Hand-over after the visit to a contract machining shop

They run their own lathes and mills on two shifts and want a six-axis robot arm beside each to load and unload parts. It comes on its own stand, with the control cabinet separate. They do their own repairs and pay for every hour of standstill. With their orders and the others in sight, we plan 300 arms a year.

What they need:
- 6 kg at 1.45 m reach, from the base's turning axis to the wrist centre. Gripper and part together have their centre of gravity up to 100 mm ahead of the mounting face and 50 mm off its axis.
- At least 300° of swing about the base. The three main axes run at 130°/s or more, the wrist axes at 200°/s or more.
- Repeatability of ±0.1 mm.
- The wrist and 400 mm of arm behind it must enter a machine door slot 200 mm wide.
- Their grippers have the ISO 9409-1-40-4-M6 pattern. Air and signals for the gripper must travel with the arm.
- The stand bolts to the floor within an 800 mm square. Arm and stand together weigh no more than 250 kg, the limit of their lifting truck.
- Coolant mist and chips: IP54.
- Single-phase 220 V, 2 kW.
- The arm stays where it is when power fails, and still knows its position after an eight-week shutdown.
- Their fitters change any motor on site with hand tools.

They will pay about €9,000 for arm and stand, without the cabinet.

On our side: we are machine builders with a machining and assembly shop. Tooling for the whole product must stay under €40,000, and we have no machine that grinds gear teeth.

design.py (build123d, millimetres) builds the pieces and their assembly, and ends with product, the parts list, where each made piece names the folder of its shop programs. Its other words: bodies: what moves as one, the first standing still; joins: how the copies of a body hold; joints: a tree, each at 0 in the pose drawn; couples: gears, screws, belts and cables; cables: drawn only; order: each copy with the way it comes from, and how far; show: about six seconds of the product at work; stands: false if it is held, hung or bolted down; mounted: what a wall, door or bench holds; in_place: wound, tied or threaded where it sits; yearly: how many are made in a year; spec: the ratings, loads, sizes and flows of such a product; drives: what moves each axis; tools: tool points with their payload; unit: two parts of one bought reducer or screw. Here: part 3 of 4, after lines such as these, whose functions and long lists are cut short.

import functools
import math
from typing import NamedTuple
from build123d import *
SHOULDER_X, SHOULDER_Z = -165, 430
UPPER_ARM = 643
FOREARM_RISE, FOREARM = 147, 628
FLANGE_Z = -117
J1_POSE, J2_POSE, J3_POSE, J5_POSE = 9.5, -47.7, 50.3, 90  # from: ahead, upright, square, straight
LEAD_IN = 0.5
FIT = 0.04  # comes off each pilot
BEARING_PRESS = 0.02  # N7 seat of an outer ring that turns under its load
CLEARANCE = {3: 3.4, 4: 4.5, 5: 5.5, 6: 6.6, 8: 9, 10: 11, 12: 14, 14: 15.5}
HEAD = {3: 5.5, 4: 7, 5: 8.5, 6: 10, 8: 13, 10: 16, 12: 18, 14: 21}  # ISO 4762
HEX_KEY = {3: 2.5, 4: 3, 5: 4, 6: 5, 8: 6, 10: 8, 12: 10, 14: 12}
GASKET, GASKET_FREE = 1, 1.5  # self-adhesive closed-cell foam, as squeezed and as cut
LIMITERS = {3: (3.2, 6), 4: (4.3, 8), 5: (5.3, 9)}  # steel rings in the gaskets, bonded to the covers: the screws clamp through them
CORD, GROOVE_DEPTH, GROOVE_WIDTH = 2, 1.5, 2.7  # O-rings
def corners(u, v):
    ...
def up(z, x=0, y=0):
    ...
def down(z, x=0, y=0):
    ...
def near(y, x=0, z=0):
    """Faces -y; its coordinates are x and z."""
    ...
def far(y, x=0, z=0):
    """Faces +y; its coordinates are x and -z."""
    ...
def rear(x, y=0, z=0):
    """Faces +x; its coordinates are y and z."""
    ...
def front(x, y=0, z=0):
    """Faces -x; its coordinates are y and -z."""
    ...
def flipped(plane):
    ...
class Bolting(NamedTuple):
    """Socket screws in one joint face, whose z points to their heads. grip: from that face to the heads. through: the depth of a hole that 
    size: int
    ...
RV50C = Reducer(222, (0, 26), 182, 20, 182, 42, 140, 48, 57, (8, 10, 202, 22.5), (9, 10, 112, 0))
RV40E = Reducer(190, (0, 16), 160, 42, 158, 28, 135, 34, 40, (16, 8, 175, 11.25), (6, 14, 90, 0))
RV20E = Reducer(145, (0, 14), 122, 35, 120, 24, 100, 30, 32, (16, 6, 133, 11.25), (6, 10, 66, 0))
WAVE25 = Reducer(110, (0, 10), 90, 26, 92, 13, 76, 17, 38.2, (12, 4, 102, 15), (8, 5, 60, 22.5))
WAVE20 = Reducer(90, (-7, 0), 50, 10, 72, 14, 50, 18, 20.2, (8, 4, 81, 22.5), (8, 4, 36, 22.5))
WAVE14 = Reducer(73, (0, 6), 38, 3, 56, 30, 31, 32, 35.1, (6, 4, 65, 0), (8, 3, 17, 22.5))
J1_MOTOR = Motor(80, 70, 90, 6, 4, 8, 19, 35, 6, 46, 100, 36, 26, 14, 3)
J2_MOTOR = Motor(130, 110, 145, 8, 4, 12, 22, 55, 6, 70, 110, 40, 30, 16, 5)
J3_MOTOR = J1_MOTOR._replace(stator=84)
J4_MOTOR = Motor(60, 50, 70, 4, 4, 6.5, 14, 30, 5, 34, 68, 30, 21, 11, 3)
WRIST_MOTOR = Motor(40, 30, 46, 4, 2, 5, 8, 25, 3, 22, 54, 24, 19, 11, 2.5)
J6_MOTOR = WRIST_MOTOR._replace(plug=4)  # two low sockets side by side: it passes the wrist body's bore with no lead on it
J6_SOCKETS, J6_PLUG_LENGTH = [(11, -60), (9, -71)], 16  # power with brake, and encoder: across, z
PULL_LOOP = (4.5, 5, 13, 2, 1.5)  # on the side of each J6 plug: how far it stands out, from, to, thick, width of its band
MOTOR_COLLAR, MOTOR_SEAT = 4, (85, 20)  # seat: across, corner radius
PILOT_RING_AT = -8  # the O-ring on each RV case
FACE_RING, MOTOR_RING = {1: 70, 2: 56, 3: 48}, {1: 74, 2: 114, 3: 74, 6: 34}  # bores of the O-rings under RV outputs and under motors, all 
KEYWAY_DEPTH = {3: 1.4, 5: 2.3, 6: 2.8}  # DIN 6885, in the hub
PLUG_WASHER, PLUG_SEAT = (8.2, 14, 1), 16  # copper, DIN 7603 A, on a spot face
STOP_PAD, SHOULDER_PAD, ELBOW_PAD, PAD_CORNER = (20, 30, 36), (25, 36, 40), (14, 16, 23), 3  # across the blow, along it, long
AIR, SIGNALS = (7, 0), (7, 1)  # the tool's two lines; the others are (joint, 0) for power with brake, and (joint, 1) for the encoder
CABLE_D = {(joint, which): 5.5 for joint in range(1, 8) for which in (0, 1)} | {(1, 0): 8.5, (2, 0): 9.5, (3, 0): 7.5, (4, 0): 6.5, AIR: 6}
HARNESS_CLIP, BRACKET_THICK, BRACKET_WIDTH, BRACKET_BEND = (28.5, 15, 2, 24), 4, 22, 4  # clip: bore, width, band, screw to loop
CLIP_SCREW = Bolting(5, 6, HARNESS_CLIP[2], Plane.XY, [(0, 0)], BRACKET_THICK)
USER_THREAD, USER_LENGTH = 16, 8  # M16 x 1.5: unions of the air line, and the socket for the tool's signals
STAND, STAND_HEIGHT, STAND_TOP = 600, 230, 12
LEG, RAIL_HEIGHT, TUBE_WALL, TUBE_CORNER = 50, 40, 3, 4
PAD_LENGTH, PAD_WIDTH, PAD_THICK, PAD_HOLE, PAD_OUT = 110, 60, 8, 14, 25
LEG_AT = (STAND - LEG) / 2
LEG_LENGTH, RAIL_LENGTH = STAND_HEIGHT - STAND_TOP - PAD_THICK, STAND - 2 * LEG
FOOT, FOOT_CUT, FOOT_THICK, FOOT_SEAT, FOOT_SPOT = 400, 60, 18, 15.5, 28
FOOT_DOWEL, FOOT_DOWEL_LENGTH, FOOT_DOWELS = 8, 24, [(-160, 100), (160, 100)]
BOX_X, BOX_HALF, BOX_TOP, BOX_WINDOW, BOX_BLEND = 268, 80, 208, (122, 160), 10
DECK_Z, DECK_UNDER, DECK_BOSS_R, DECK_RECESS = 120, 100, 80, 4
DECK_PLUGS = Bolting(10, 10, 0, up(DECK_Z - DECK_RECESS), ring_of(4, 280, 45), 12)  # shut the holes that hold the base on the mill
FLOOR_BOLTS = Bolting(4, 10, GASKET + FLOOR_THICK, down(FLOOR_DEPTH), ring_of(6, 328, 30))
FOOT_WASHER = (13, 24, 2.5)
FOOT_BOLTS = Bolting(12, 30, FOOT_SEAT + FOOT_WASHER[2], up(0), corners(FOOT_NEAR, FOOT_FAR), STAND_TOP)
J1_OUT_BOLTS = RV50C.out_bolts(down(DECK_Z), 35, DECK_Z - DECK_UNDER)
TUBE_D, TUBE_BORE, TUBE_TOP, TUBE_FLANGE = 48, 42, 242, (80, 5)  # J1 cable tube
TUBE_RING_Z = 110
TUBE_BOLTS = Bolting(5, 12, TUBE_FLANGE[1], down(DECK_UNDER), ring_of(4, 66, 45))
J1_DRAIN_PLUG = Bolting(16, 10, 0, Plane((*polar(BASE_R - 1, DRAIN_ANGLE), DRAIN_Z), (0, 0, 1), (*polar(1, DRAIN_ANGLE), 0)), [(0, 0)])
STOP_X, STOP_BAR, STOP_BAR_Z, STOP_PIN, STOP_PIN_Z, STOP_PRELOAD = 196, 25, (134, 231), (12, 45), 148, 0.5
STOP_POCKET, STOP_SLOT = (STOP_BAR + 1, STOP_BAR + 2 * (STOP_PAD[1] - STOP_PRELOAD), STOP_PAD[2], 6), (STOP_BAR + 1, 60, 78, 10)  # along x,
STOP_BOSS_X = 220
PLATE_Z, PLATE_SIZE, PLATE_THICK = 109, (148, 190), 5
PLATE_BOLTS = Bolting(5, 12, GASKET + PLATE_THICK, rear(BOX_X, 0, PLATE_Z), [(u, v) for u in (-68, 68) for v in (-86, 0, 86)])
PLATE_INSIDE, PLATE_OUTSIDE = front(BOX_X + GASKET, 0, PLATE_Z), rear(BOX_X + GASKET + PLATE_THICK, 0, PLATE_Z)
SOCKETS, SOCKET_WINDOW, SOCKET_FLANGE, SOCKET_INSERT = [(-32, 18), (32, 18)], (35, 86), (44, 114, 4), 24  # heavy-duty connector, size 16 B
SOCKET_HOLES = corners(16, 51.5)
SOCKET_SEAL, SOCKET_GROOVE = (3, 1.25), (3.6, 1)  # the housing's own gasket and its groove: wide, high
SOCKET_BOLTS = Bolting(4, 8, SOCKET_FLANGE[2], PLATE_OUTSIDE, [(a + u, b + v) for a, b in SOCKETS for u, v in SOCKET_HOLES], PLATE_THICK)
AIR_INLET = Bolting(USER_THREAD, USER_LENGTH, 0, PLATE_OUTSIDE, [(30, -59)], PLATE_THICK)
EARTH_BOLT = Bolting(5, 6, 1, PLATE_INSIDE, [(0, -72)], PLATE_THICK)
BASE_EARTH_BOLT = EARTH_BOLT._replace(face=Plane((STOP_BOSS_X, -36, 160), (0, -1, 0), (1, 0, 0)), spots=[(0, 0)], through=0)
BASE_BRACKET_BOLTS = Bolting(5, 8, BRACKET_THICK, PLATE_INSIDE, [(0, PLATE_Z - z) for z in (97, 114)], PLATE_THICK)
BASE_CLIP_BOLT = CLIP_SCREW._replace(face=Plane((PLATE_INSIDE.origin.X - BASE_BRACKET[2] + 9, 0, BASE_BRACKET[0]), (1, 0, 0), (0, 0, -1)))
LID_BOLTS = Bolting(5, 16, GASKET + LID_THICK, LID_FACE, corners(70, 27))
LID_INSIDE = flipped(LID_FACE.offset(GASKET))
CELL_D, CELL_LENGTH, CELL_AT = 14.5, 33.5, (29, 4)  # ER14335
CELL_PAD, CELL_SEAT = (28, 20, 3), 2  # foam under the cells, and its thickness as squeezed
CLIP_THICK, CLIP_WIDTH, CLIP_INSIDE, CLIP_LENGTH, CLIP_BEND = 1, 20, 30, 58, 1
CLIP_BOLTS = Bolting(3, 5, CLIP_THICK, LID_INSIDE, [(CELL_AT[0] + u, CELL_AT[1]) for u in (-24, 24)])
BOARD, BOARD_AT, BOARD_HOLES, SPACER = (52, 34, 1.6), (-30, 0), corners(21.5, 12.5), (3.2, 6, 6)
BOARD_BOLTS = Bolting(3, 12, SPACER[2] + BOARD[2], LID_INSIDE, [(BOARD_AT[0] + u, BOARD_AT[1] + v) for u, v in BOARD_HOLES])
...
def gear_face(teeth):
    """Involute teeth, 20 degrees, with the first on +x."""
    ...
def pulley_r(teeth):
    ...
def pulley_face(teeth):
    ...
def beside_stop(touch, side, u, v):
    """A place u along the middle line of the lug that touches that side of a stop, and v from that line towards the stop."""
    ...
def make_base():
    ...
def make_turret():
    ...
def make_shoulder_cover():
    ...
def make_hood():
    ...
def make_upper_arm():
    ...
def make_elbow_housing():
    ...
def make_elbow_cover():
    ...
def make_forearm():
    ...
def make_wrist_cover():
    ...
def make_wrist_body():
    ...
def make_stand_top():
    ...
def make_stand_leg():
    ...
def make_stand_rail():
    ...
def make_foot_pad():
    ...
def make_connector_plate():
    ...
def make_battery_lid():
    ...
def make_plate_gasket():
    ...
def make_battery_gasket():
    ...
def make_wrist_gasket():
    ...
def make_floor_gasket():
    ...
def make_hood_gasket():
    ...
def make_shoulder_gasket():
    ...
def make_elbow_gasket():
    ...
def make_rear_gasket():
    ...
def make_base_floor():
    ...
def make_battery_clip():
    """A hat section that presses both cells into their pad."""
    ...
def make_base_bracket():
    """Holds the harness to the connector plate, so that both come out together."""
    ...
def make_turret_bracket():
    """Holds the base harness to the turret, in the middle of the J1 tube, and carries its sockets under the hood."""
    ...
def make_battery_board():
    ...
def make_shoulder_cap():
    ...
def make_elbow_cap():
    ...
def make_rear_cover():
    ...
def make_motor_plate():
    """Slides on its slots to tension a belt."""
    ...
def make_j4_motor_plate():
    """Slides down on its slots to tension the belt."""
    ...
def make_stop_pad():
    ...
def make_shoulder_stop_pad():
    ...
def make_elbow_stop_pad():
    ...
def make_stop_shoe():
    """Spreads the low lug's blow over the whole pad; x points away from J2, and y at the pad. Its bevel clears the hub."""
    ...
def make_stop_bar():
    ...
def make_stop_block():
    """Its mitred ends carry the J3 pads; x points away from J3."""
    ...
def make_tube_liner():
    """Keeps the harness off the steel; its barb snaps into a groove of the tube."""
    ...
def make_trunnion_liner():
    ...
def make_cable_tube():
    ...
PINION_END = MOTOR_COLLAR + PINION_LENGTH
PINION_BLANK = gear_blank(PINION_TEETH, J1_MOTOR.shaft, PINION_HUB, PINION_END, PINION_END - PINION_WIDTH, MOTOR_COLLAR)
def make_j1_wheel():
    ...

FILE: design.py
def make_j1_pinion():
    with BuildPart() as pinion:
        spin(Plane.XY, [(r + (r > 18), z) for r, z in PINION_BLANK])
        keyway(Plane.XY, J1_MOTOR.shaft, J1_MOTOR.key, 0, PINION_END)
        prism(Plane.XY, gear_face(PINION_TEETH), 0, PINION_END + 1, KEEP)
    return pinion.part


def j4_flange_profile():
    a, b, spigot, c = FOREARM_FACE, FOREARM_FACE + J4_FLANGE_THICK, (J4_SPIGOT[0] - FIT) / 2, LEAD_IN
    nose, hole, recess = a - J4_SPIGOT[1], SLEEVE_D / 2, WAVE25.out_d / 2
    return [(hole, nose), (spigot - c, nose), (spigot, nose + c), (spigot, a), (NOSE_R - c, a), (NOSE_R, a + c), (NOSE_R, b - c), (NOSE_R - c, b),
            (recess + c, b), (recess, b - c), (recess, b - J4_RECESS), (hole + c, b - J4_RECESS), (hole, b - J4_RECESS - c)]


def make_j4_flange():
    with BuildPart() as flange:
        spin(rear(0), j4_flange_profile())
        clear(J4_OUT_BOLTS, 10)
        tap(FOREARM_BOLTS)
    return flange.part


def sleeve_profile():
    a, seat = FOREARM_FACE - J4_SPIGOT[1], FOREARM_FACE + J4_FLANGE_THICK - J4_RECESS
    b, r, inner, bonded = a + SLEEVE_LENGTH, SLEEVE_D / 2, SLEEVE_BORE / 2, (SLEEVE_D - SLEEVE_BOND) / 2
    return [(inner + 0.4, a), (bonded - 0.4, a), (bonded, a + 1), (bonded, seat), (r + 1, seat), (r + 1, seat + 2), (r, seat + 2), (r, b), (inner + 0.4, b), (inner, b - 0.4), (inner, a + 0.4)]


def make_j4_sleeve():
    with BuildPart() as sleeve:
        spin(rear(0), sleeve_profile())
    return sleeve.part


def j4_pulley_profile():
    a, b, r, recess = -J4_PULLEY_RECESS, J4_PULLEY_WIDTH - J4_PULLEY_RECESS, pulley_r(J4_TEETH), (J4_INPUT[0] + FIT) / 2
    return [(recess + LEAD_IN, a), (r, a), (r, b), (J4_PULLEY_BORE / 2, b), (J4_PULLEY_BORE / 2, 0), (recess, 0), (recess, a + LEAD_IN)]


def make_j4_pulley():
    with BuildPart() as pulley:
        spin(Plane.XY, [(r + (r > 22), z) for r, z in j4_pulley_profile()])
        clear(J4_PULLEY_BOLTS)
        prism(Plane.XY, pulley_face(J4_TEETH), -J4_PULLEY_WIDTH, J4_PULLEY_WIDTH, KEEP)
    return pulley.part


def trunnion_profile():
    c, inner, journal, pilot, top = LEAD_IN, TRUNNION_BORE / 2, (J5_BEARING[0] - FIT) / 2, (TRUNNION_PILOT - FIT) / 2, POCKET_FLOOR + TRUNNION_FLANGE[1]
    shoulder, step = J5_BEARING_Y + J5_BEARING[2] + TRUNNION_FLOAT, FORK_GAP + 1
    return [(inner + c, J5_BEARING_Y), (journal - c, J5_BEARING_Y), (journal, J5_BEARING_Y + c), (journal, shoulder), (journal + 2, shoulder), (journal + 2, step), (pilot - c, step), (pilot, step + c),
            (pilot, POCKET_FLOOR), (TRUNNION_FLANGE[0] / 2, POCKET_FLOOR), (TRUNNION_FLANGE[0] / 2, top), (inner + c, top), (inner, top - c), (inner, J5_BEARING_Y + c)]


def make_trunnion():
    with BuildPart() as trunnion:
        spin(far(0), trunnion_profile())
        clear(TRUNNION_BOLTS)
    return trunnion.part


def j5_sleeve_profile():
    (r, inner, end), rim, relief = (J5_SLEEVE[0] / 2, J5_SLEEVE[1] / 2, J5_SLEEVE[2]), (J5_BEARING[1] - BEARING_PRESS - SLEEVE_BOND) / 2, J5_BEARING[1] / 2 - 2.2
    web = BEARING_FLOOR - J5_SLEEVE_WEB
    return [(inner + LEAD_IN, end), (r, end), (r, BEARING_FLOOR), (relief - 1, BEARING_FLOOR), (relief - 1, J5_BEARING_Y), (rim, J5_BEARING_Y), (rim, BEARING_FLOOR), (relief, BEARING_FLOOR),
            (relief, web), (inner, web), (inner, end - LEAD_IN)]


def make_j5_sleeve():
    """Holds the J6 leads to the wrist body, so that their plugs take no pull or twist. Its rim lies under the bearing's outer ring."""
    with BuildPart() as sleeve:
        spin(far(0), j5_sleeve_profile())
    return sleeve.part


def adapter_profile():
    c, low, top, spigot, r = LEAD_IN, J6_SEAT.origin.Z, J6_MOTOR_FACE.origin.Z, (ADAPTER_SPIGOT[0] - FIT) / 2, WAVE14.flange_d / 2
    recess, hole, floor = WAVE14.back_d / 2, WRIST_MOTOR.pilot / 2, J6_SEAT.origin.Z + WAVE14.back + 0.5
    return [(recess + c, low), (r, low), (r, -BODY_END), (spigot, -BODY_END), (spigot, top - c), (spigot - c, top), (hole + c, top), (hole, top - c), (hole, floor), (recess, floor), (recess, low + c)]


def make_j6_adapter():
    with BuildPart() as adapter:
        spin(Plane.XY, adapter_profile())
        ring_groove(J6_SEAT, J6_CASE_RING)
        ring_groove(flipped(J6_MOTOR_FACE), MOTOR_RING[6])
        clear(J6_CASE_BOLTS)
        tap(J6_MOTOR_BOLTS)
    return adapter.part


def tool_flange_profile():
    c, back, r, recess, spigot = LEAD_IN, FLANGE_Z + TOOL_THICK, TOOL_D / 2, TOOL_RECESS[0] / 2, (TOOL_SPIGOT[0] - FIT / 2) / 2
    floor, tip = FLANGE_Z + TOOL_RECESS[1], back + TOOL_SPIGOT[1]
    return [(recess + c, FLANGE_Z), (r - c, FLANGE_Z), (r, FLANGE_Z + c), (r, back - c), (r - c, back), (spigot, back), (spigot, tip - 0.3), (spigot - 0.3, tip), (0, tip),
            (0, floor), (recess, floor), (recess, FLANGE_Z + c)]


def make_tool_flange():
    with BuildPart() as flange:
        spin(Plane.XY, tool_flange_profile())
        clear(J6_OUT_BOLTS)
        tap(TOOL_HOLES)
        ream(TOOL_PIN_HOLE)
    return flange.part


PLAY = 0.05  # between the fixed and the moving parts of a unit
OUTPUT_WEB = 9  # shuts the two wrist reducers


def turned(profile):
    with BuildPart() as piece:
        spin(Plane.XY, profile)
    return piece.part


def bush(bore_d, outside, height):
    return turned([(bore_d / 2, 0), (outside / 2, 0), (outside / 2, height), (bore_d / 2, height)])


@functools.cache
def cap_screw(size, length):
    r, head, tip = size / 2, HEAD[size] / 2, min(0.12 * size, 0.6)
    with BuildPart() as screw:
        spin(Plane.XY, [(0, -length), (r - tip, -length), (r, tip - length), (r, 0), (head, 0), (head, 0.9 * size), (head - 0.09 * size, size), (0, size)])
        with BuildSketch(up(size)):
            RegularPolygon(HEX_KEY[size] / 2, 6, major_radius=False)
        extrude(amount=-0.55 * size, mode=CUT)
    return screw.part


@functools.cache
def set_screw(size, length):
    r, tip = size / 2, size / 8
    with BuildPart() as screw:
        spin(Plane.XY, [(0, -length), (r - tip, -length), (r, tip - length), (r, 0), (0, 0)])
        with BuildSketch():
            RegularPolygon(r / 2, 6, major_radius=False)
        extrude(amount=-length / 2, mode=CUT)
    return screw.part


@functools.cache
def o_ring(bore_d, cord=CORD):
    with BuildPart() as ring:
        Torus((bore_d + cord) / 2, cord / 2)
    return ring.part


def dowel(d, length):
    r, c = d / 2, d / 10
    return turned([(0, 0), (r - c, 0), (r, c), (r, length - c), (r - c, length), (0, length)])


def race(reducer, play=0):
    """The main bearing between case and output."""
    r, ridge = reducer.out_d / 2 - FIT / 2 + play, (reducer.out_d + reducer.nose_d) / 4 + play
    bearing_end = [(ridge, reducer.nose - 3 + play), (r, reducer.nose - 3 + play)]
    if reducer is WAVE14:  # its flexspline is a cup, open at the back of the case
        cup, floor = reducer.bore / 2 + CUP_WALL + play, reducer.out - OUTPUT_WEB - 3 - play
        return [(cup, -reducer.back), (cup, floor), (ridge, floor), *bearing_end]
    return [(r, -play), (r, 3 - play), (ridge, 3 - play), *bearing_end]


def input_ridge(reducer, play=0):
    """The input's own bearing, in the back of the case."""
    r = reducer.bore / 2 - 0.1
    return [(r + play, -8 - play), (r + 4 + play, -8 - play), (r + 4 + play, -3 + play), (r + play, -3 + play)]


@functools.cache
def reducer_case(reducer):
    low, high = reducer.flange
    back, nose, hole = (reducer.back_d - FIT) / 2, (reducer.nose_d - FIT) / 2, reducer.bore / 2
    inside = race(reducer, PLAY)
    back_wall = [(hole, -PLAY), (hole, -reducer.back)] * (reducer is not WAVE14)
    with BuildPart() as case:
        spin(Plane.XY, [(back - 0.8, -reducer.back), (back, 0.8 - reducer.back), (back, low), (reducer.flange_d / 2, low), (reducer.flange_d / 2, high), (nose, high),
                        (nose, reducer.nose - 0.8), (nose - 0.8, reducer.nose), (inside[-1][0], reducer.nose), *reversed(inside), *back_wall])
        bolts = reducer.case_bolts(Plane.XY, 0, None if high else J5_CASE_BOLTS.grip)
        clear(bolts, 0 if high else 5)
        if reducer in (RV50C, WAVE25, WAVE20):
            spin(Plane.XY, input_ridge(reducer, PLAY), CUT)
        if reducer in (RV50C, RV40E, RV20E):
            a, b, root = PILOT_RING_AT - GROOVE_WIDTH / 2, PILOT_RING_AT + GROOVE_WIDTH / 2, reducer.back_d / 2 - GROOVE_DEPTH
            spin(Plane.XY, [(root, a), (back + 1, a), (back + 1, b), (root, b)], CUT)
    return case.part


def output_bolts(reducer):
    fitted = {RV50C: J1_OUT_BOLTS, RV40E: J2_OUT_BOLTS, RV20E: J3_OUT_BOLTS, WAVE25: J4_OUT_BOLTS, WAVE20: J5_OUT_BOLTS, WAVE14: J6_OUT_BOLTS}[reducer]
    return fitted._replace(face=up(reducer.out))


@functools.cache
def reducer_output(reducer):
    r, start, hole = race(reducer)[-1][0], race(reducer)[0][1], reducer.bore / 2
    closed = reducer in (WAVE20, WAVE14)
    centre = [(0, reducer.out), (0, reducer.out - OUTPUT_WEB), (hole, reducer.out - OUTPUT_WEB)] if closed else [(hole, reducer.out)]
    with BuildPart() as output:
        spin(Plane.XY, [(hole, start), *race(reducer), (r, reducer.out - 0.3), (r - 0.3, reducer.out), *centre])
        tap(output_bolts(reducer))
        if reducer is WAVE14:
            bore(up(reducer.out), TOOL_SPIGOT[0], TOOL_SPIGOT[1] + 0.5)
    return output.part


CENTRE_GEAR_BOLTS = WHEEL_BOLTS._replace(face=down(J1_SEAT.origin.Z - WHEEL_Z))


def make_centre_gear():
    r, hole, face = RV50C.bore / 2 - 0.1, TUBE_D / 2 + 1, CENTRE_GEAR_BOLTS.face.origin.Z
    journal, end = (J1_BEARING[0] + 0.01) / 2, J1_SEAT.origin.Z - CHAMBER_TOP - J1_BEARING[2]
    with BuildPart() as gear:
        spin(Plane.XY, [(hole, end), (journal - 0.8, end), (journal, end + 0.8), (journal, face), (46, face), (46, face + WHEEL_BOLTS.through), (r, face + WHEEL_BOLTS.through), *input_ridge(RV50C), (r, 10), (hole, 10)])
        tap(CENTRE_GEAR_BOLTS)
    return gear.part


def input_gear(motor, outside, bolt):
    """The reducer's input, bored and keyed for the motor's shaft, in the motor's frame."""
    with BuildPart() as gear:
        pegs(Plane.XY, outside, MOTOR_COLLAR, motor.shaft_length + bolt.grip)
        bore(down(MOTOR_COLLAR), motor.shaft, motor.shaft_length + 0.5 - MOTOR_COLLAR)
        keyway(Plane.XY, motor.shaft, motor.key, 0, motor.shaft_length)
        clear(bolt)
    return gear.part


J2_INPUT_BOLT = Bolting(6, 45, 33, up(J2_MOTOR.shaft_length), [(0, 0)])
J3_INPUT_BOLT = Bolting(5, 45, 33, up(J3_MOTOR.shaft_length), [(0, 0)])
PINION_BOLT = Bolting(5, 16, PINION_END + END_WASHER[2] - J1_MOTOR.shaft_length, up(J1_MOTOR.shaft_length), [(0, 0)])
SHAFT_BOLTS = {J1_MOTOR: PINION_BOLT, J2_MOTOR: J2_INPUT_BOLT, J3_MOTOR: J3_INPUT_BOLT}
J4_INPUT_BOLTS = J4_PULLEY_BOLTS._replace(face=down(-J4_INPUT[2]))


def make_j2_input():
    return input_gear(J2_MOTOR, RV40E.bore - 2, J2_INPUT_BOLT)


def make_j3_input():
    return input_gear(J3_MOTOR, RV20E.bore - 2, J3_INPUT_BOLT)


def make_j6_input():
    """The wave generator. Its bore of 8 H7 centres it on the motor's shaft; it stands on the collar, and two set screws hold it there."""
    with BuildPart() as wave:
        pegs(Plane.XY, J6_HUB, MOTOR_COLLAR, J6_MOTOR.shaft_length)
        pegs(Plane.XY, WAVE14.bore - 2 * PLAY, *J6_CAM)
        bore(down(MOTOR_COLLAR), J6_MOTOR.shaft, J6_MOTOR.shaft_length)
        keyway(Plane.XY, J6_MOTOR.shaft, J6_MOTOR.key, 0, J6_MOTOR.shaft_length)
        for screw in J6_SET_SCREWS:
            pegs(screw.face, screw.size, -screw.through, 2, mode=CUT)
    return wave.part


def make_j4_input():
    outside, hole, end = J4_INPUT[0] / 2, J4_INPUT[1] / 2, -J4_INPUT[2]
    with BuildPart() as shaft:
        spin(Plane.XY, [(hole, end), (outside - 0.3, end), (outside, end + 0.3), *input_ridge(WAVE25), (outside, 12), (hole, 12)])
        tap(J4_INPUT_BOLTS)
    return shaft.part


def shaft_key(plane, motor, start, end):
    side = motor.key / 2 - 0.01
    prism(plane, polygon([(0, -side), (motor.shaft / 2 + KEYWAY_DEPTH[motor.key] - 0.2, -side), (motor.shaft / 2 + KEYWAY_DEPTH[motor.key] - 0.2, side), (0, side)]), start, end)


def make_j5_input():
    r, shaft, end = WAVE20.bore / 2 - 0.1, (WRIST_MOTOR.shaft - 0.02) / 2, -WRIST_MOTOR.shaft_length
    with BuildPart() as wave:
        spin(Plane.XY, [(0, end), (shaft - 0.3, end), (shaft, end + 0.3), (shaft, -PULLEY_AT), (r, -PULLEY_AT), *input_ridge(WAVE20), (r, 8), (0, 8)])
        shaft_key(Plane.XY, WRIST_MOTOR, end + 2, -PULLEY_AT)
    return wave.part


def motor_body(motor):
    """A square with its corners notched for the screws."""
    with BuildSketch() as section:
        Rectangle(motor.frame, motor.frame)
        Circle(motor.circle / 2 + 0.2 * motor.screw, mode=KEEP)
        with PolarLocations(motor.circle / 2, 4, 45):
            Circle(HEAD[motor.screw] / 2 + 0.5, mode=CUT)
    return section.face()


def plug_size(motor, which):
    return motor.plug + 6, motor.plug + 2, min(motor.plug + 4, 2 * (motor.encoder if which else motor.brake) / 3 - 1)


def motor_plug(motor, which):
    x, y, z = motor.plugs[which]
    with Locations((x, y - 1, z)):
        Box(*plug_size(motor, which))


def j6_socket(which):
    """Its mouth, in the motor's frame."""
    return far(J6_MOTOR.frame / 2 + J6_MOTOR.plug, 0, J6_SOCKETS[which][1])


def plug_nose(which, play=0):
    """What a J6 plug has inside its socket, with the bead that snaps in."""
    r = J6_SOCKETS[which][0] / 2 - 1.5 + play
    return [(r, 0), (r, play - 3), (r + 0.4, play - 3), (r + 0.4, -3.5), (r, -5 - play), (0, -5 - play)]


def j6_plug(which):
    """A wire hook in its loop draws it out through the J5 cable sleeve."""
    r, (out, low, high, thick, rim) = J6_SOCKETS[which][0] / 2, PULL_LOOP
    with BuildPart() as plug:
        prism(near(0), band(rounded(-r - out, 0, low, high, 2)), -thick / 2, thick / 2)
        prism(near(0), band(rounded(rim - r - out, 1 - r, low + rim, high - rim, 1)), -thick / 2, thick / 2, CUT)
        spin(Plane.XY, [*plug_nose(which), (0, J6_PLUG_LENGTH), (r - 1.5, J6_PLUG_LENGTH), (r, J6_PLUG_LENGTH - 4), (r, 0)])
    return plug.part


def rotor_profile(motor, play=0):
    """Collar, front bearing, magnets, rear bearing, and the tail through brake and encoder."""
    journal, tail, magnets, bearing = motor.shaft / 2 + 2 + play, motor.shaft / 3 + play, motor.rotor / 2 + 10 * play, motor.shaft + play
    a, b, end = -motor.flange - 8, 14 - motor.stator, -motor.stator - motor.brake - motor.encoder / 2
    return [(journal, MOTOR_COLLAR), (journal, -2 + play), (bearing, -2 + play), (bearing, a), (magnets, a), (magnets, b), (bearing, b), (bearing, 4 - motor.stator - play),
            (round(tail, 2), 4 - motor.stator - play), (round(tail, 2), end - 10 * play), (0, end - 10 * play)]


@functools.cache
def motor_stator(motor):
    with BuildPart() as stator:
        with BuildSketch():
            Rectangle(motor.frame, motor.frame)
            Circle(motor.circle / 2 + motor.screw - 0.5, mode=KEEP)
        extrude(amount=-motor.flange)
        prism(Plane.XY, motor_body(motor), -motor.stator, -motor.flange)
        pilot, high = (motor.pilot - FIT) / 2, motor.pilot_height
        spin(Plane.XY, [(0.7 * pilot, 0), (pilot, 0), (pilot, high - 0.4), (pilot - 0.4, high), (0.7 * pilot, high)])
        spin(Plane.XY, [(0, MOTOR_COLLAR), *rotor_profile(motor, PLAY)], CUT)
        clear(motor.bolts(Plane.XY, 0))
    return stator.part


@functools.cache
def motor_rotor(motor):
    shaft = (motor.shaft - 0.02) / 2
    with BuildPart() as rotor:
        spin(Plane.XY, [(0, motor.shaft_length), (shaft - 0.4, motor.shaft_length), (shaft, motor.shaft_length - 0.4), (shaft, MOTOR_COLLAR), *rotor_profile(motor)])
        shaft_key(Plane.XY, motor, PULLEY_AT, motor.shaft_length - 2)
        if motor in SHAFT_BOLTS:
            tap(SHAFT_BOLTS[motor])
    return rotor.part


@functools.cache
def motor_brake(motor):
    with BuildPart() as brake:
        prism(Plane.XY, motor_body(motor), -motor.stator - motor.brake, -motor.stator)
        if motor is J6_MOTOR:
            for which, (d, _) in enumerate(J6_SOCKETS):
                pegs(j6_socket(which), d, -motor.plug, 0)
                spin(j6_socket(which), [*plug_nose(which, PLAY), (0, 0)], CUT)
        else:
            motor_plug(motor, 0)
        spin(Plane.XY, [(0, MOTOR_COLLAR), *rotor_profile(motor, PLAY)], CUT)
    return brake.part


@functools.cache
def motor_encoder(motor):
    top, r = -motor.stator - motor.brake, motor.cap / 2
    with BuildPart() as encoder:
        spin(Plane.XY, [(0, top), (r, top), (r, top - motor.encoder, motor.encoder / 6), (0, top - motor.encoder)])
        if motor is not J6_MOTOR:
            motor_plug(motor, 1)
        spin(Plane.XY, [(0, MOTOR_COLLAR), *rotor_profile(motor, PLAY)], CUT)
    return encoder.part


def bearing_ring(sizes, outer):
    d, big, width = sizes
    play = 0.03 * outer
    r = d / 2 + 0.4 * (big - d) / 2 + play
    track = [(r, 0), (r, 0.3 * width - play), (r + 1.2, 0.3 * width - play), (r + 1.2, 0.7 * width + play), (r, 0.7 * width + play), (r, width)]
    seat, edge = (big / 2, -0.3) if outer else (d / 2, 0.3)
    return turned(track + [(seat + edge, width), (seat, width - 0.3), (seat, 0.3), (seat + edge, 0)])


def make_lip_seal():
    d, big, width = J1_SEAL
    return turned([(big / 2, 0), (big / 2, width), (d / 2 + 1, width), (d / 2 - 0.3, 3), (d / 2 + 1, 1), (d / 2 + 2.5, 1), (d / 2 + 2.5, width - 2), (big / 2 - 2, width - 2), (big / 2 - 2, 0)])


def set_screw_face(motor):
    return front(-motor.shaft / 2 + 0.01 - 6, 0, PULLEY_WIDTH / 2)


def small_pulley(motor, driving):
    """A driving pulley has flanges, and a hub that stands on the shaft's collar; a driven one has neither, so that the belt slides on."""
    with BuildPart() as pulley:
        prism(Plane.XY, pulley_face(SMALL_TEETH), 0, PULLEY_WIDTH)
        start = MOTOR_COLLAR - PULLEY_AT if driving else 0
        if driving:
            pegs(Plane.XY, motor.shaft + 10, start, 0)
            for z in (0, PULLEY_WIDTH - 1):
                pegs(Plane.XY, PULLEY_FLANGE, z, z + 1)
        bore(down(start), motor.shaft, PULLEY_WIDTH - start)
        keyway(Plane.XY, motor.shaft, motor.key, start, PULLEY_WIDTH)
        pegs(set_screw_face(motor), 4, -8, 8, mode=CUT)
    return pulley.part


def belt(driven, teeth):
    """In the motor's frame."""
    wheels = [(0, 0, pulley_r(SMALL_TEETH)), (*driven, pulley_r(teeth))]
    start = PULLEY_AT + (PULLEY_WIDTH - BELT_WIDTH) / 2
    with BuildPart() as loop:
        prism(Plane.XY, band(wheels, -BELT_BACK), start, start + BELT_WIDTH)
        prism(Plane.XY, band(wheels), start, start + BELT_WIDTH, CUT)
    return loop.part


def round_window(margin):
    wide, high = (size / 2 + margin for size in SOCKET_WINDOW)
    return band(rounded(-wide, wide, -high, high, 2 + margin))


def make_socket_gasket():
    with BuildPart() as gasket:
        prism(Plane.XY, round_window(SOCKET_SEAL[0]), 0, SOCKET_SEAL[1])
        prism(Plane.XY, round_window(0), 0, SOCKET_SEAL[1], CUT)
    return gasket.part


def make_socket():
    """Bulkhead housing, insert and two latch levers of a size 16 B heavy-duty connector."""
    with BuildPart() as socket:
        with BuildSketch():
            RectangleRounded(*SOCKET_FLANGE[:2], 3)
        extrude(amount=SOCKET_FLANGE[2])
        prism(Plane.XY, band(rounded(-21, 21, -46, 46, 4)), 0, 27)
        prism(Plane.XY, band(rounded(-18, 18, -43, 43, 2)), 16, 27, CUT)
        prism(Plane.XY, round_window(SOCKET_GROOVE[0]), 0, SOCKET_GROOVE[1], CUT)
        prism(Plane.XY, round_window(-0.5), -SOCKET_INSERT - PLATE_THICK, SOCKET_GROOVE[1])
        pegs(Plane.XY, CLEARANCE[4], 0, SOCKET_FLANGE[2], SOCKET_HOLES, CUT)
        for end in (1, -1):
            for x in (-22.5, 21):
                prism(rear(x), band([(24 * end, 14, 6), (42 * end, 34, 4)]), 0, 1.5)
            pegs(rear(0, 42 * end, 34), 6, -22, 22)
    return socket.part


def make_fitting():
    socket, seal_end = (CONDUIT_D + 0.5) / 2, CABLE_SEAL_Z + CABLE_SEAL[1]
    with BuildPart() as fitting:
        prism(Plane.XY, band(centred(FITTING_FLANGE, 6)), 0, TURRET_FITTING.grip)
        spin(Plane.XY, [(0, 0), (FITTING_D / 2, 0), (FITTING_D / 2, FITTING_LENGTH, 2), (0, FITTING_LENGTH)])
        pegs(Plane.XY, FITTING_THROAT, 0, CABLE_SEAL_Z, mode=CUT)
        spin(Plane.XY, [(0, CABLE_SEAL_Z), (FITTING_BORE / 2, CABLE_SEAL_Z), (FITTING_BORE / 2, seal_end), (socket, seal_end + 2), (socket, FITTING_LENGTH), (0, FITTING_LENGTH)], CUT)
        ring_groove(down(0), FITTING_RING)
        clear(TURRET_FITTING._replace(face=Plane.XY))
    return fitting.part


def make_cable_seal():
    with BuildPart() as seal:
        pegs(Plane.XY, CABLE_SEAL[0], 0, CABLE_SEAL[1])
        for line, spot in LAY.items():
            pegs(Plane.XY, CABLE_D[line], 0, CABLE_SEAL[1], [spot], CUT)
    return seal.part


USER_INSIDE, UNION_END = 16, (13, 12)  # where a union or socket ends, behind its seat; a union's outer end


def user_port(outside, hole):
    """A union or a socket that screws into a wall; outside: (across, long) of its outer end."""
    r = USER_THREAD / 2
    with BuildPart() as port:
        with BuildSketch():
            RegularPolygon(9.5, 6, major_radius=False)
        extrude(amount=4)
        spin(Plane.XY, [(0, -USER_INSIDE), (r - 2, -USER_INSIDE), (r - 2, -USER_LENGTH), (r - 0.8, -USER_LENGTH), (r, 0.8 - USER_LENGTH), (r, 1), (outside[0] / 2, 1), (outside[0] / 2, outside[1], 0.8), (0, outside[1])])
        pegs(Plane.XY, hole[0], hole[1], outside[1], mode=CUT)
    return port.part


def make_air_union():
    return user_port(UNION_END, (CABLE_D[AIR], -USER_INSIDE))


def make_signal_socket():
    return user_port((15, 14), (12, 6))


def make_wrist_plug(which):
    """Both halves, mated."""
    r, half = WRIST_PLUG_D / 2, WRIST_PLUG_LENGTHS[which] / 2
    side = [(0, half), (r - 2, half), (r, half - 4), (r, 0.5), (r - 0.5, 0.5)]
    return turned([(u, half + v) for u, v in side] + [(u, half - v) for u, v in reversed(side)])


def make_j5_grip():
    with BuildPart() as grip:
        pegs(far(J5_SLEEVE[2]), J5_GRIP[0], -J5_GRIP[1], 0)
        pegs(far(J5_SLEEVE[2]), J6_LEAD_D, -J5_GRIP[1], 0, [(0, z - J6_MOTOR_FACE.origin.Z) for _, z in J6_SOCKETS], CUT)
    return grip.part

def coupling(kind):
    """Both halves, mated. The socket snaps into the panel from below; z = 0 is the panel's top."""
    (d, length), under = COUPLINGS[kind], -BRACKET_THICK
    r, end = d / 2 - 0.1, length / 2
    return turned([(0, -end), (r - 2, -end), (r, 5 - end), (r, under - 2), (r + 1.2, under - 2), (r + 1.2, under), (r, under), (r, PLAY), (r + 0.6, PLAY), (r - 0.5, 4), (r - 0.5, end - 5), (r - 2, end), (0, end)])


def make_conduit_clamp():
    with BuildPart() as clamp:
        with BuildSketch():
            RectangleRounded(16, 2 * CLAMP_HOLES + 16, 4)
        extrude(amount=CLAMP_BOLTS.grip)
        pegs(rear(0, 0, CLAMP_RISE), 2 * CLAMP_RISE - 1, -7, 7)
        pegs(rear(0, 0, CLAMP_RISE), CONDUIT_D + 0.5, -9, 9, mode=CUT)
        clear(CLAMP_BOLTS._replace(face=Plane.XY, spots=[(0, -CLAMP_HOLES), (0, CLAMP_HOLES)]))
    return clamp.part


def cable_clip(sizes, bolts):
    """A rubber-lined P-clip: its screw at the origin, its loop towards +y."""
    bore_d, width, thick, reach = sizes
    loop = rear(0, reach, bore_d / 2 + thick)
    with BuildPart() as clip:
        prism(Plane.XY, band(rounded(-width / 2, width / 2, -width / 2, reach - 1, 2)), 0, thick)
        pegs(loop, bore_d + 2 * thick - 0.2, -width / 2, width / 2)
        pegs(loop, bore_d, -width / 2, width / 2, mode=CUT)
        pegs(Plane.XY, CLEARANCE[bolts.size], 0, thick, mode=CUT)
    return clip.part


def make_cell_pad():
    with BuildPart() as pad:
        Box(*CELL_PAD, align=ON_FACE)
    return pad.part


def make_cell():
    return turned([(0, -CELL_LENGTH / 2), (CELL_D / 2, -CELL_LENGTH / 2, 0.8), (CELL_D / 2, CELL_LENGTH / 2, 0.8), (0, CELL_LENGTH / 2)])


def make_ring_terminal():
    with BuildPart() as terminal:
        prism(Plane.XY, band([(0, 0, 5), (0, 14, 2.5)]), 0, EARTH_BOLT.grip)
        pegs(Plane.XY, 5.3, 0, EARTH_BOLT.grip, mode=CUT)
    return terminal.part


# ==== Where the links stand, with the arm parked
BASE = Pos(0, 0, STAND_HEIGHT)
TURRET = BASE * Rot(0, 0, J1_POSE)
ARM = TURRET * Pos(SHOULDER_X, 0, SHOULDER_Z) * Rot(0, -90 - J2_POSE, 0)
ELBOW = ARM * Pos(UPPER_ARM, 0, 0) * Rot(0, 90 - J3_POSE, 0)
FORE = ELBOW * Pos(-FOREARM, 0, FOREARM_RISE)
WRIST = FORE * Rot(0, 90 - J5_POSE, 0)

MOTORS = {1: J1_MOTOR, 2: J2_MOTOR, 3: J3_MOTOR, 4: J4_MOTOR, 5: WRIST_MOTOR, 6: J6_MOTOR}
REDUCERS = {1: RV50C, 2: RV40E, 3: RV20E, 4: WAVE25, 5: WAVE20, 6: WAVE14}
CARRIERS = {1: TURRET, 2: TURRET, 3: ELBOW, 4: ELBOW, 5: FORE, 6: WRIST}  # the link that carries each motor and reducer case
MOTOR_AT = {j: CARRIERS[j] * face.location for j, face in enumerate((J1_MOTOR_FACE, J2_MOTOR_FACE, J3_MOTOR_FACE, J4_MOTOR_FACE, J5_MOTOR_FACE, J6_MOTOR_FACE), 1)}
CASE_AT = {j: CARRIERS[j] * seat.location for j, seat in enumerate((J1_SEAT, J2_SEAT, J3_SEAT, J4_SEAT, J5_SEAT, J6_SEAT), 1)}
OUTPUT_AT = {**CASE_AT, 1: BASE * J1_SEAT.location, 2: ARM * J2_OUT_BOLTS.face.offset(-RV40E.out).location,
             3: ARM * J3_OUT_BOLTS.face.offset(-RV20E.out).location, 5: WRIST * J5_SEAT.location}
PINION_AT = MOTOR_AT[1] * Rot(0, 0, 180 / PINION_TEETH)
PULLEYS = [(MOTOR_AT[4] * Pos(0, 0, PULLEY_AT), J4_MOTOR), (MOTOR_AT[5] * Pos(0, 0, PULLEY_AT), WRIST_MOTOR), (FORE * near(-POCKET_FLOOR - PULLEY_AT).location, WRIST_MOTOR)]
REAR_COVER_AT = ELBOW * REAR_BOLTS.face.offset(GASKET).location
WRIST_PLUGS_AT = [rear(WRIST_PLUG_AT[0], POCKET_FLOOR + WRIST_CLIP[2] + WRIST_CLIP[0] / 2, side * WRIST_PLUG_AT[1]) for side in (-1, 1)]
INSIDE, IN_LID = BASE * PLATE_INSIDE.location, BASE * LID_INSIDE.location
FITTINGS_AT = [TURRET * TURRET_FITTING.face.location, ELBOW * ELBOW_FITTING.face.location]
SEALS_AT = [FITTINGS_AT[0] * Pos(0, 0, CABLE_SEAL_Z), FITTINGS_AT[1] * down(CABLE_SEAL_Z + CABLE_SEAL[1]).location * Rot(0, 0, ELBOW_SEAL_TURN)]
RVS, HUBS = (1, 2, 3), (SHOULDER_HUB, ELBOW_HUB)
PILOT_RING = {j: REDUCERS[j].back_d - 2 * GROOVE_DEPTH for j in RVS}
TUBE_RING, RING_SUNK = TUBE_D - 2 * GROOVE_DEPTH, GROOVE_DEPTH / 2

# Each set of screws: the frames that it stands in, and its pattern
SCREWS = {
    "Foot screw": [(BASE, FOOT_BOLTS)], "Plate screw": [(BASE, PLATE_BOLTS)], "Battery lid screw": [(BASE, LID_BOLTS)], "Connector screw, thread lock": [(BASE, SOCKET_BOLTS)], "Clip screw, thread lock": [(BASE, CLIP_BOLTS)],
    "Board screw, thread lock": [(BASE, BOARD_BOLTS)], "Earth screw": [(BASE, EARTH_BOLT), (BASE, BASE_EARTH_BOLT)], "Tube screw": [(BASE, TUBE_BOLTS)], "Deck plug, thread sealant": [(BASE, DECK_PLUGS)],
    "Floor screw": [(BASE, FLOOR_BOLTS)], "Harness screw": [(BASE, BASE_CLIP_BOLT), (TURRET, TURRET_CLIP_BOLT)], "Wrist clip screw, thread lock": [(FORE, WRIST_CLIP_BOLT)],
    "Base bracket screw, thread lock": [(BASE, BASE_BRACKET_BOLTS)], "Turret bracket screw, thread lock": [(TURRET, TURRET_BRACKET_BOLTS)], "Stop block screw, thread lock": [(ARM, BLOCK_BOLTS)],
    "J1 output screw": [(BASE, J1_OUT_BOLTS)], "J1 case screw": [(TURRET, J1_CASE_BOLTS)], "Wheel screw, thread lock": [(TURRET, WHEEL_BOLTS)], "Pinion screw, thread lock": [(PINION_AT, PINION_BOLT)],
    "J1 motor screw": [(TURRET, J1_MOTOR_BOLTS)], "Turret grease plug": [(TURRET, J1_PLUG), (TURRET, J2_PLUG)], "Hood screw": [(TURRET, HOOD_BOLTS)],
    "J2 case screw": [(TURRET, J2_CASE_BOLTS)], "J2 motor screw": [(TURRET, J2_MOTOR_BOLTS)], "J2 input screw, thread lock": [(MOTOR_AT[2], J2_INPUT_BOLT)],
    "Shoulder cover screw": [(TURRET, SHOULDER_BOLTS)], "J2 output screw": [(ARM, J2_OUT_BOLTS)], "J3 output screw": [(ARM, J3_OUT_BOLTS)],
    "Grease drain plug": [(ARM, DRAIN_PLUGS[hub]) for hub in HUBS], "Hub cap screw": [(ARM, CAP_BOLTS[hub]) for hub in HUBS], "Clamp screw": [(ARM, CLAMP_BOLTS)],
    "J3 case screw": [(ELBOW, J3_CASE_BOLTS)], "J3 motor screw": [(ELBOW, J3_MOTOR_BOLTS)], "J3 input screw, thread lock": [(MOTOR_AT[3], J3_INPUT_BOLT)],
    "Elbow grease plug": [(ELBOW, J3_PLUG)], "Elbow cover screw": [(ELBOW, ELBOW_BOLTS)], "Rear cover screw, thread lock": [(ELBOW, REAR_BOLTS)],
    "J4 case screw": [(ELBOW, J4_CASE_BOLTS)], "J4 plate screw": [(ELBOW, J4_PLATE_BOLTS)], "J4 pulley screw, thread lock": [(ELBOW * J4_PULLEY_FACE.location, J4_PULLEY_BOLTS)],
    "Belt motor screw": [(MOTOR_AT[4], J4_MOTOR_BOLTS), (MOTOR_AT[5], SMALL_MOTOR_BOLTS)], "J4 output screw": [(FORE, J4_OUT_BOLTS)], "Forearm screw": [(FORE, FOREARM_BOLTS)],
    "J5 case screw, thread lock": [(FORE, J5_CASE_BOLTS)], "J5 plate screw": [(FORE, J5_PLATE_BOLTS)], "Trunnion screw": [(FORE, TRUNNION_BOLTS)],
    "Wrist cover screw": [(FORE, bolts) for bolts in WRIST_COVER_BOLTS], "J5 output screw": [(WRIST, J5_OUT_BOLTS)],
    "J6 case screw": [(WRIST, J6_CASE_BOLTS)], "J6 motor screw, thread sealant": [(WRIST, J6_MOTOR_BOLTS)], "J6 output screw, thread lock": [(WRIST, J6_OUT_BOLTS)],
    "J6 set screw, thread lock": [(MOTOR_AT[6], screw) for screw in J6_SET_SCREWS], "Fitting screw, thread sealant": [(TURRET, TURRET_FITTING), (ELBOW, ELBOW_FITTING)],
}
GASKETED = {"Plate": [(BASE, PLATE_BOLTS)], "Battery": [(BASE, LID_BOLTS)], "Floor": [(BASE, FLOOR_BOLTS)], "Hood": [(TURRET, HOOD_BOLTS)], "Shoulder": [(TURRET, SHOULDER_BOLTS)],
            "Elbow": [(ELBOW, ELBOW_BOLTS)], "Rear": [(ELBOW, REAR_BOLTS)], "Wrist": [(FORE, bolts) for bolts in WRIST_COVER_BOLTS]}


def screws(name):
    return [frame * head * (cap_screw if bolts.grip else set_screw)(bolts.size, bolts.length) for frame, bolts in SCREWS[name] for head in bolts.heads]


def seats(frame, bolts):
    return [frame * bolts.face.location * Pos(u, v) for u, v in bolts.spots]


def many(piece, places):
    return [place * piece for place in places]


def pad_place(plane, touch, side, radius, seat, sizes):
    """On one seat of a stop; the plane is square to the joint, through the middle of the pads."""
    return plane * Pos(*beside_stop(touch, side, radius, seat - sizes[1] / 2)) * Rot(0, 0, touch[side])


J1_PADS_AT = [BASE * Pos(STOP_X, side * (STOP_POCKET[1] - STOP_PAD[1]) / 2, BOX_TOP - STOP_PAD[2] / 2) for side in (-1, 1)]
J2_PADS_AT = [pad_place(TURRET * near(HORN_FLOOR + SHOULDER_PAD[2] / 2, SHOULDER_X, SHOULDER_Z).location, J2_TOUCH, side, J2_PAD_R[side], HORN_SEAT[side], SHOULDER_PAD) for side in (-1, 1)]
J3_PADS_AT = [pad_place(ARM * near(ELBOW_HUB.inner - BLOCK_BAR[1] + ELBOW_PAD[2] / 2, UPPER_ARM).location, J3_TOUCH, side, J3_PAD_R, BLOCK_SEAT, ELBOW_PAD) for side in (-1, 1)]
USER_PORTS_AT = seats(ELBOW, USER_PORTS)


def hub_washers(bolts):
    sizes = HUB_WASHERS[bolts.size]
    return many(bush(*sizes), [ARM * head * Pos(0, 0, -sizes[2]) for head in bolts.heads])


def limiters(cover):
    return [seat * bush(*LIMITERS[bolts.size], GASKET) for frame, bolts in GASKETED[cover] for seat in seats(frame, bolts)]


def plug_washers(name):
    return [seat * bush(*PLUG_WASHER) for frame, bolts in SCREWS[name] for seat in seats(frame, bolts)]


def couplings(kind):
    return many(coupling(kind), [TURRET * Pos(*PANEL[line], PANEL_Z) for line in COUPLED if COUPLED[line] == kind])


if __name__ == "__main__":
    quarters = [Rot(0, 0, 90 * k) for k in range(4)]
    assembly = Compound(children=[
        BASE * make_stand_top(),  # Stand top-1
        *many(make_stand_leg(), [q * Pos(-LEG_AT, -LEG_AT, PAD_THICK + LEG_LENGTH / 2) for q in quarters]),  # Stand leg
        *many(make_stand_rail(), [q * far(0, -LEG_AT, STAND_HEIGHT - STAND_TOP - RAIL_HEIGHT / 2).location for q in quarters]),  # Stand rail
        *many(make_foot_pad(), [Pos(x, y) * Rot(0, 0, 180 * (y < 0)) for x, y in corners(LEG_AT, LEG_AT + PAD_OUT)]),  # Foot pad
        *many(dowel(FOOT_DOWEL, FOOT_DOWEL_LENGTH), [BASE * Pos(x, y, -STAND_TOP) for x, y in FOOT_DOWELS]),  # Foot dowel
        BASE * make_base(),  # Base-1
        BASE * J1_DRAIN_PLUG.face.location * set_screw(J1_DRAIN_PLUG.size, J1_DRAIN_PLUG.length),  # J1 drain plug, thread sealant-1
        *many(make_air_union(), seats(BASE, AIR_INLET) + USER_PORTS_AT[:1] + seats(TURRET, PANEL_UNION)),  # Air union
        USER_PORTS_AT[1] * make_signal_socket(),  # Signal socket-1
        *many(bush(*FOOT_WASHER), [Pos(0, 0, FOOT_SEAT) * seat for seat in seats(BASE, FOOT_BOLTS)]),  # Foot washer
        BASE * FLOOR_BOLTS.face.location * make_floor_gasket(),  # Floor gasket-1
        BASE * FLOOR_BOLTS.face.offset(GASKET).location * make_base_floor(),  # Base floor-1
        BASE * make_plate_gasket(),  # Plate gasket-1
        BASE * make_connector_plate(),  # Connector plate-1
        *many(make_socket_gasket(), [BASE * PLATE_OUTSIDE.location * Pos(*at) for at in SOCKETS]),  # Connector gasket
        BASE * PLATE_OUTSIDE.location * Pos(*SOCKETS[0]) * make_socket(),  # Power connector-1
        BASE * PLATE_OUTSIDE.location * Pos(*SOCKETS[1]) * make_socket(),  # Encoder connector-1
        BASE * make_battery_gasket(),  # Battery gasket-1
        BASE * make_battery_lid(),  # Battery lid-1
        *many(make_cell(), [IN_LID * Pos(CELL_AT[0] + side * (CLIP_INSIDE - CELL_D) / 2, CELL_AT[1], CELL_SEAT + CELL_D / 2) * Rot(90, 0, 0) for side in (-1, 1)]),  # Backup cell
        IN_LID * Pos(*CELL_AT) * make_cell_pad(),  # Cell pad-1
        IN_LID * Pos(*CELL_AT) * make_battery_clip(),  # Battery clip-1
        IN_LID * Pos(*BOARD_AT, SPACER[2]) * make_battery_board(),  # Battery board-1
        *many(bush(*SPACER), seats(BASE, BOARD_BOLTS)),  # Board spacer
        *many(make_ring_terminal(), seats(BASE, EARTH_BOLT) + seats(BASE, BASE_EARTH_BOLT)),  # Earth terminal
        BASE * make_base_bracket(),  # Base bracket-1
        TURRET * make_turret_bracket(),  # Turret bracket-1
        *many(cable_clip(HARNESS_CLIP, CLIP_SCREW), seats(BASE, BASE_CLIP_BOLT) + seats(TURRET, TURRET_CLIP_BOLT)),  # Harness clip
        *many(cable_clip(WRIST_CLIP, WRIST_CLIP_BOLT), [seat * Rot(0, 0, turn) for seat, turn in zip(seats(FORE, WRIST_CLIP_BOLT), (0, 180))]),  # Wrist cable clip
        FORE * WRIST_PLUGS_AT[0].location * make_wrist_plug(0),  # Wrist power plug-1
        FORE * WRIST_PLUGS_AT[1].location * make_wrist_plug(1),  # Wrist encoder plug-1
        *many(make_tube_liner(), [BASE * down(DECK_UNDER - TUBE_FLANGE[1]).location, BASE * up(TUBE_TOP).location]),  # Tube liner
        BASE * make_cable_tube(),  # Cable tube-1
        BASE * Pos(0, 0, TUBE_RING_Z) * o_ring(TUBE_RING),  # Tube O-ring-1
        BASE * Pos(STOP_X, 0, sum(STOP_BAR_Z) / 2) * make_stop_bar(),  # Stop bar-1
        BASE * front(STOP_BOSS_X, 0, STOP_PIN_Z).location * dowel(*STOP_PIN),  # Stop pin-1
        *many(make_stop_pad(), J1_PADS_AT),  # Stop pad
        *many(make_shoulder_stop_pad(), J2_PADS_AT),  # Shoulder stop pad
        J2_PADS_AT[0] * Pos(0, -(SHOULDER_PAD[1] + SHOE_THICK) / 2) * make_stop_shoe(),  # Stop shoe-1
        ARM * BLOCK_BOLTS.face.location * make_stop_block(),  # Stop block-1
        *many(make_elbow_stop_pad(), J3_PADS_AT),  # Elbow stop pad
        TURRET * make_turret(),  # Turret-1
        TURRET * HOOD_BOLTS.face.location * make_hood_gasket(),  # Hood gasket-1
        TURRET * Pos(0, 0, GASKET) * make_hood(),  # Motor hood-1
        TURRET * SHOULDER_BOLTS.face.location * make_shoulder_gasket(),  # Shoulder gasket-1
        TURRET * Pos(0, -GASKET, 0) * make_shoulder_cover(),  # Shoulder cover-1
        CASE_AT[1] * make_centre_gear(),  # J1 reducer input-1
        TURRET * make_j1_wheel(),  # J1 wheel-1
        PINION_AT * make_j1_pinion(),  # J1 pinion-1
        PINION_AT * Pos(0, 0, PINION_END) * bush(*END_WASHER),  # Pinion washer-1
        TURRET * Pos(0, 0, CHAMBER_TOP) * bearing_ring(J1_BEARING, False),  # J1 bearing inner ring-1
        TURRET * Pos(0, 0, CHAMBER_TOP) * bearing_ring(J1_BEARING, True),  # J1 bearing outer ring-1
        TURRET * Pos(0, 0, J1_SEAL_Z) * make_lip_seal(),  # J1 lip seal-1
        *many(make_fitting(), FITTINGS_AT),  # Conduit fitting
        *many(make_cable_seal(), SEALS_AT),  # Cable seal
        *many(o_ring(FITTING_RING), [place * Pos(0, 0, RING_SUNK) for place in FITTINGS_AT]),  # Fitting O-ring
        *couplings("power"),  # Power coupling
        *couplings("encoder"),  # Encoder coupling
        *couplings("signal"),  # Signal coupling
        MOTOR_AT[2] * make_j2_input(),  # J2 reducer input-1
        ARM * make_upper_arm(),  # Upper arm-1
        *hub_washers(J2_OUT_BOLTS),  # J2 output washer
        *hub_washers(J3_OUT_BOLTS),  # J3 output washer
        ARM * CAP_BOLTS[SHOULDER_HUB].face.location * make_shoulder_cap(),  # Shoulder hub cap-1
        ARM * CAP_BOLTS[ELBOW_HUB].face.location * make_elbow_cap(),  # Elbow hub cap-1
        *many(make_conduit_clamp(), [ARM * far(CLAMP_Y, x, CLAMP_Z).location for x in CLAMP_X]),  # Conduit clamp
        ELBOW * make_elbow_housing(),  # Elbow housing-1
        ELBOW * ELBOW_BOLTS.face.location * make_elbow_gasket(),  # Elbow gasket-1
        ELBOW * Pos(0, -GASKET, 0) * make_elbow_cover(),  # Elbow cover-1
        ELBOW * REAR_BOLTS.face.location * make_rear_gasket(),  # Rear gasket-1
        REAR_COVER_AT * make_rear_cover(),  # Rear cover-1
        MOTOR_AT[3] * make_j3_input(),  # J3 reducer input-1
        CASE_AT[4] * make_j4_input(),  # J4 reducer input-1
        ELBOW * J4_PULLEY_FACE.location * make_j4_pulley(),  # J4 pulley-1
        MOTOR_AT[4] * make_j4_motor_plate(),  # J4 motor plate-1
        MOTOR_AT[5] * make_motor_plate(),  # Motor plate-1
        PULLEYS[0][0] * small_pulley(J4_MOTOR, True),  # J4 motor pulley-1
        PULLEYS[1][0] * small_pulley(WRIST_MOTOR, True),  # Small pulley-1
        PULLEYS[2][0] * small_pulley(WRIST_MOTOR, False),  # J5 pulley-1
        *many(set_screw(4, 6), [place * set_screw_face(motor).location for place, motor in PULLEYS]),  # Pulley set screw, thread lock
        MOTOR_AT[4] * belt((-J4_MOTOR_AT[1], -J4_MOTOR_AT[0]), J4_TEETH),  # J4 belt-1
        MOTOR_AT[5] * belt((0, -J5_CENTRES), SMALL_TEETH),  # J5 belt-1
        FORE * make_j4_flange(),  # J4 output flange-1
        FORE * make_j4_sleeve(),  # J4 cable sleeve-1
        FORE * make_forearm(),  # Forearm-1
        *many(make_wrist_gasket(), [FORE * bolts.face.location for bolts in WRIST_COVER_BOLTS]),  # Wrist gasket
        *many(make_wrist_cover(), [FORE * bolts.face.offset(GASKET).location for bolts in WRIST_COVER_BOLTS]),  # Wrist cover
        CASE_AT[5] * make_j5_input(),  # J5 reducer input-1
        FORE * make_trunnion(),  # Trunnion-1
        FORE * far(POCKET_FLOOR + TRUNNION_FLANGE[1]).location * make_trunnion_liner(),  # Trunnion liner-1
        FORE * far(J5_BEARING_Y).location * bearing_ring(J5_BEARING, False),  # J5 bearing inner ring-1
        FORE * far(J5_BEARING_Y).location * bearing_ring(J5_BEARING, True),  # J5 bearing outer ring-1
        WRIST * make_wrist_body(),  # Wrist body-1

        WRIST * make_j5_sleeve(),  # J5 cable sleeve-1
        WRIST * make_j5_grip(),  # J5 cable grip-1
        MOTOR_AT[6] * j6_socket(0).location * j6_plug(0),  # J6 power plug-1
        MOTOR_AT[6] * j6_socket(1).location * j6_plug(1),  # J6 encoder plug-1
        WRIST * make_j6_adapter(),  # J6 adapter-1
        MOTOR_AT[6] * make_j6_input(),  # J6 reducer input-1
        MOTOR_AT[6] * Pos(0, 0, RING_SUNK) * o_ring(MOTOR_RING[6]),  # J6 motor O-ring-1
        CASE_AT[6] * Pos(0, 0, -RING_SUNK) * o_ring(J6_CASE_RING),  # J6 case O-ring-1
        WRIST * make_tool_flange(),  # Tool flange-1
        *plug_washers("Turret grease plug"),  # Turret grease plug washer
        *plug_washers("Grease drain plug"),  # Grease drain plug washer
        *plug_washers("Elbow grease plug"),  # Elbow grease plug washer
        *limiters("Plate"),  # Plate limiter
        *limiters("Battery"),  # Battery limiter
        *limiters("Floor"),  # Floor limiter
        *limiters("Hood"),  # Hood limiter
        *limiters("Shoulder"),  # Shoulder limiter
        *limiters("Elbow"),  # Elbow limiter
        *limiters("Rear"),  # Rear limiter
        *limiters("Wrist"),  # Wrist limiter
        MOTOR_AT[1] * motor_stator(MOTORS[1]),  # J1 motor stator-1
        PINION_AT * motor_rotor(MOTORS[1]),  # J1 motor rotor-1
        MOTOR_AT[1] * motor_brake(MOTORS[1]),  # J1 brake-1
        MOTOR_AT[1] * motor_encoder(MOTORS[1]),  # J1 encoder-1
        CASE_AT[1] * reducer_case(REDUCERS[1]),  # J1 reducer case-1
        OUTPUT_AT[1] * reducer_output(REDUCERS[1]),  # J1 reducer output-1
        CASE_AT[1] * Pos(0, 0, PILOT_RING_AT) * o_ring(PILOT_RING[1]),  # J1 case O-ring-1
        OUTPUT_AT[1] * Pos(0, 0, REDUCERS[1].out + RING_SUNK) * o_ring(FACE_RING[1]),  # J1 output O-ring-1
        MOTOR_AT[1] * Pos(0, 0, RING_SUNK) * o_ring(MOTOR_RING[1]),  # J1 motor O-ring-1
        MOTOR_AT[2] * motor_stator(MOTORS[2]),  # J2 motor stator-1
        MOTOR_AT[2] * motor_rotor(MOTORS[2]),  # J2 motor rotor-1
        MOTOR_AT[2] * motor_brake(MOTORS[2]),  # J2 brake-1
        MOTOR_AT[2] * motor_encoder(MOTORS[2]),  # J2 encoder-1
        CASE_AT[2] * reducer_case(REDUCERS[2]),  # J2 reducer case-1
        OUTPUT_AT[2] * reducer_output(REDUCERS[2]),  # J2 reducer output-1
        CASE_AT[2] * Pos(0, 0, PILOT_RING_AT) * o_ring(PILOT_RING[2]),  # J2 case O-ring-1
        OUTPUT_AT[2] * Pos(0, 0, REDUCERS[2].out + RING_SUNK) * o_ring(FACE_RING[2]),  # J2 output O-ring-1
        MOTOR_AT[2] * Pos(0, 0, RING_SUNK) * o_ring(MOTOR_RING[2]),  # J2 motor O-ring-1
        MOTOR_AT[3] * motor_stator(MOTORS[3]),  # J3 motor stator-1
        MOTOR_AT[3] * motor_rotor(MOTORS[3]),  # J3 motor rotor-1
        MOTOR_AT[3] * motor_brake(MOTORS[3]),  # J3 brake-1
        MOTOR_AT[3] * motor_encoder(MOTORS[3]),  # J3 encoder-1
        CASE_AT[3] * reducer_case(REDUCERS[3]),  # J3 reducer case-1
        OUTPUT_AT[3] * reducer_output(REDUCERS[3]),  # J3 reducer output-1
        CASE_AT[3] * Pos(0, 0, PILOT_RING_AT) * o_ring(PILOT_RING[3]),  # J3 case O-ring-1
        OUTPUT_AT[3] * Pos(0, 0, REDUCERS[3].out + RING_SUNK) * o_ring(FACE_RING[3]),  # J3 output O-ring-1
        MOTOR_AT[3] * Pos(0, 0, RING_SUNK) * o_ring(MOTOR_RING[3]),  # J3 motor O-ring-1
        MOTOR_AT[4] * motor_stator(MOTORS[4]),  # J4 motor stator-1
        MOTOR_AT[4] * motor_rotor(MOTORS[4]),  # J4 motor rotor-1
        MOTOR_AT[4] * motor_brake(MOTORS[4]),  # J4 brake-1
        MOTOR_AT[4] * motor_encoder(MOTORS[4]),  # J4 encoder-1
        CASE_AT[4] * reducer_case(REDUCERS[4]),  # J4 reducer case-1
        OUTPUT_AT[4] * reducer_output(REDUCERS[4]),  # J4 reducer output-1
        MOTOR_AT[5] * motor_stator(MOTORS[5]),  # J5 motor stator-1
        MOTOR_AT[5] * motor_rotor(MOTORS[5]),  # J5 motor rotor-1
        MOTOR_AT[5] * motor_brake(MOTORS[5]),  # J5 brake-1
        MOTOR_AT[5] * motor_encoder(MOTORS[5]),  # J5 encoder-1
        CASE_AT[5] * reducer_case(REDUCERS[5]),  # J5 reducer case-1
        OUTPUT_AT[5] * reducer_output(REDUCERS[5]),  # J5 reducer output-1
        MOTOR_AT[6] * motor_stator(MOTORS[6]),  # J6 motor stator-1
        MOTOR_AT[6] * motor_rotor(MOTORS[6]),  # J6 motor rotor-1
        MOTOR_AT[6] * motor_brake(MOTORS[6]),  # J6 brake-1
        MOTOR_AT[6] * motor_encoder(MOTORS[6]),  # J6 encoder-1
        CASE_AT[6] * reducer_case(REDUCERS[6]),  # J6 reducer case-1
        OUTPUT_AT[6] * reducer_output(REDUCERS[6]),  # J6 reducer output-1
        *screws("Foot screw"),  # Foot screw
        *screws("Plate screw"),  # Plate screw
        *screws("Battery lid screw"),  # Battery lid screw
        *screws("Fitting screw, thread sealant"),  # Fitting screw, thread sealant
        *screws("Connector screw, thread lock"),  # Connector screw, thread lock
        *screws("Clip screw, thread lock"),  # Clip screw, thread lock
        *screws("Board screw, thread lock"),  # Board screw, thread lock
        *screws("Earth screw"),  # Earth screw
        *screws("Tube screw"),  # Tube screw
        *screws("Deck plug, thread sealant"),  # Deck plug, thread sealant
        *screws("Floor screw"),  # Floor screw
        *screws("Harness screw"),  # Harness screw
        *screws("Wrist clip screw, thread lock"),  # Wrist clip screw, thread lock
        *screws("Base bracket screw, thread lock"),  # Base bracket screw, thread lock
        *screws("Turret bracket screw, thread lock"),  # Turret bracket screw, thread lock
        *screws("Stop block screw, thread lock"),  # Stop block screw, thread lock
        *screws("J1 output screw"),  # J1 output screw
        *screws("J1 case screw"),  # J1 case screw
        *screws("Wheel screw, thread lock"),  # Wheel screw, thread lock
        *screws("Pinion screw, thread lock"),  # Pinion screw, thread lock
        *screws("J1 motor screw"),  # J1 motor screw
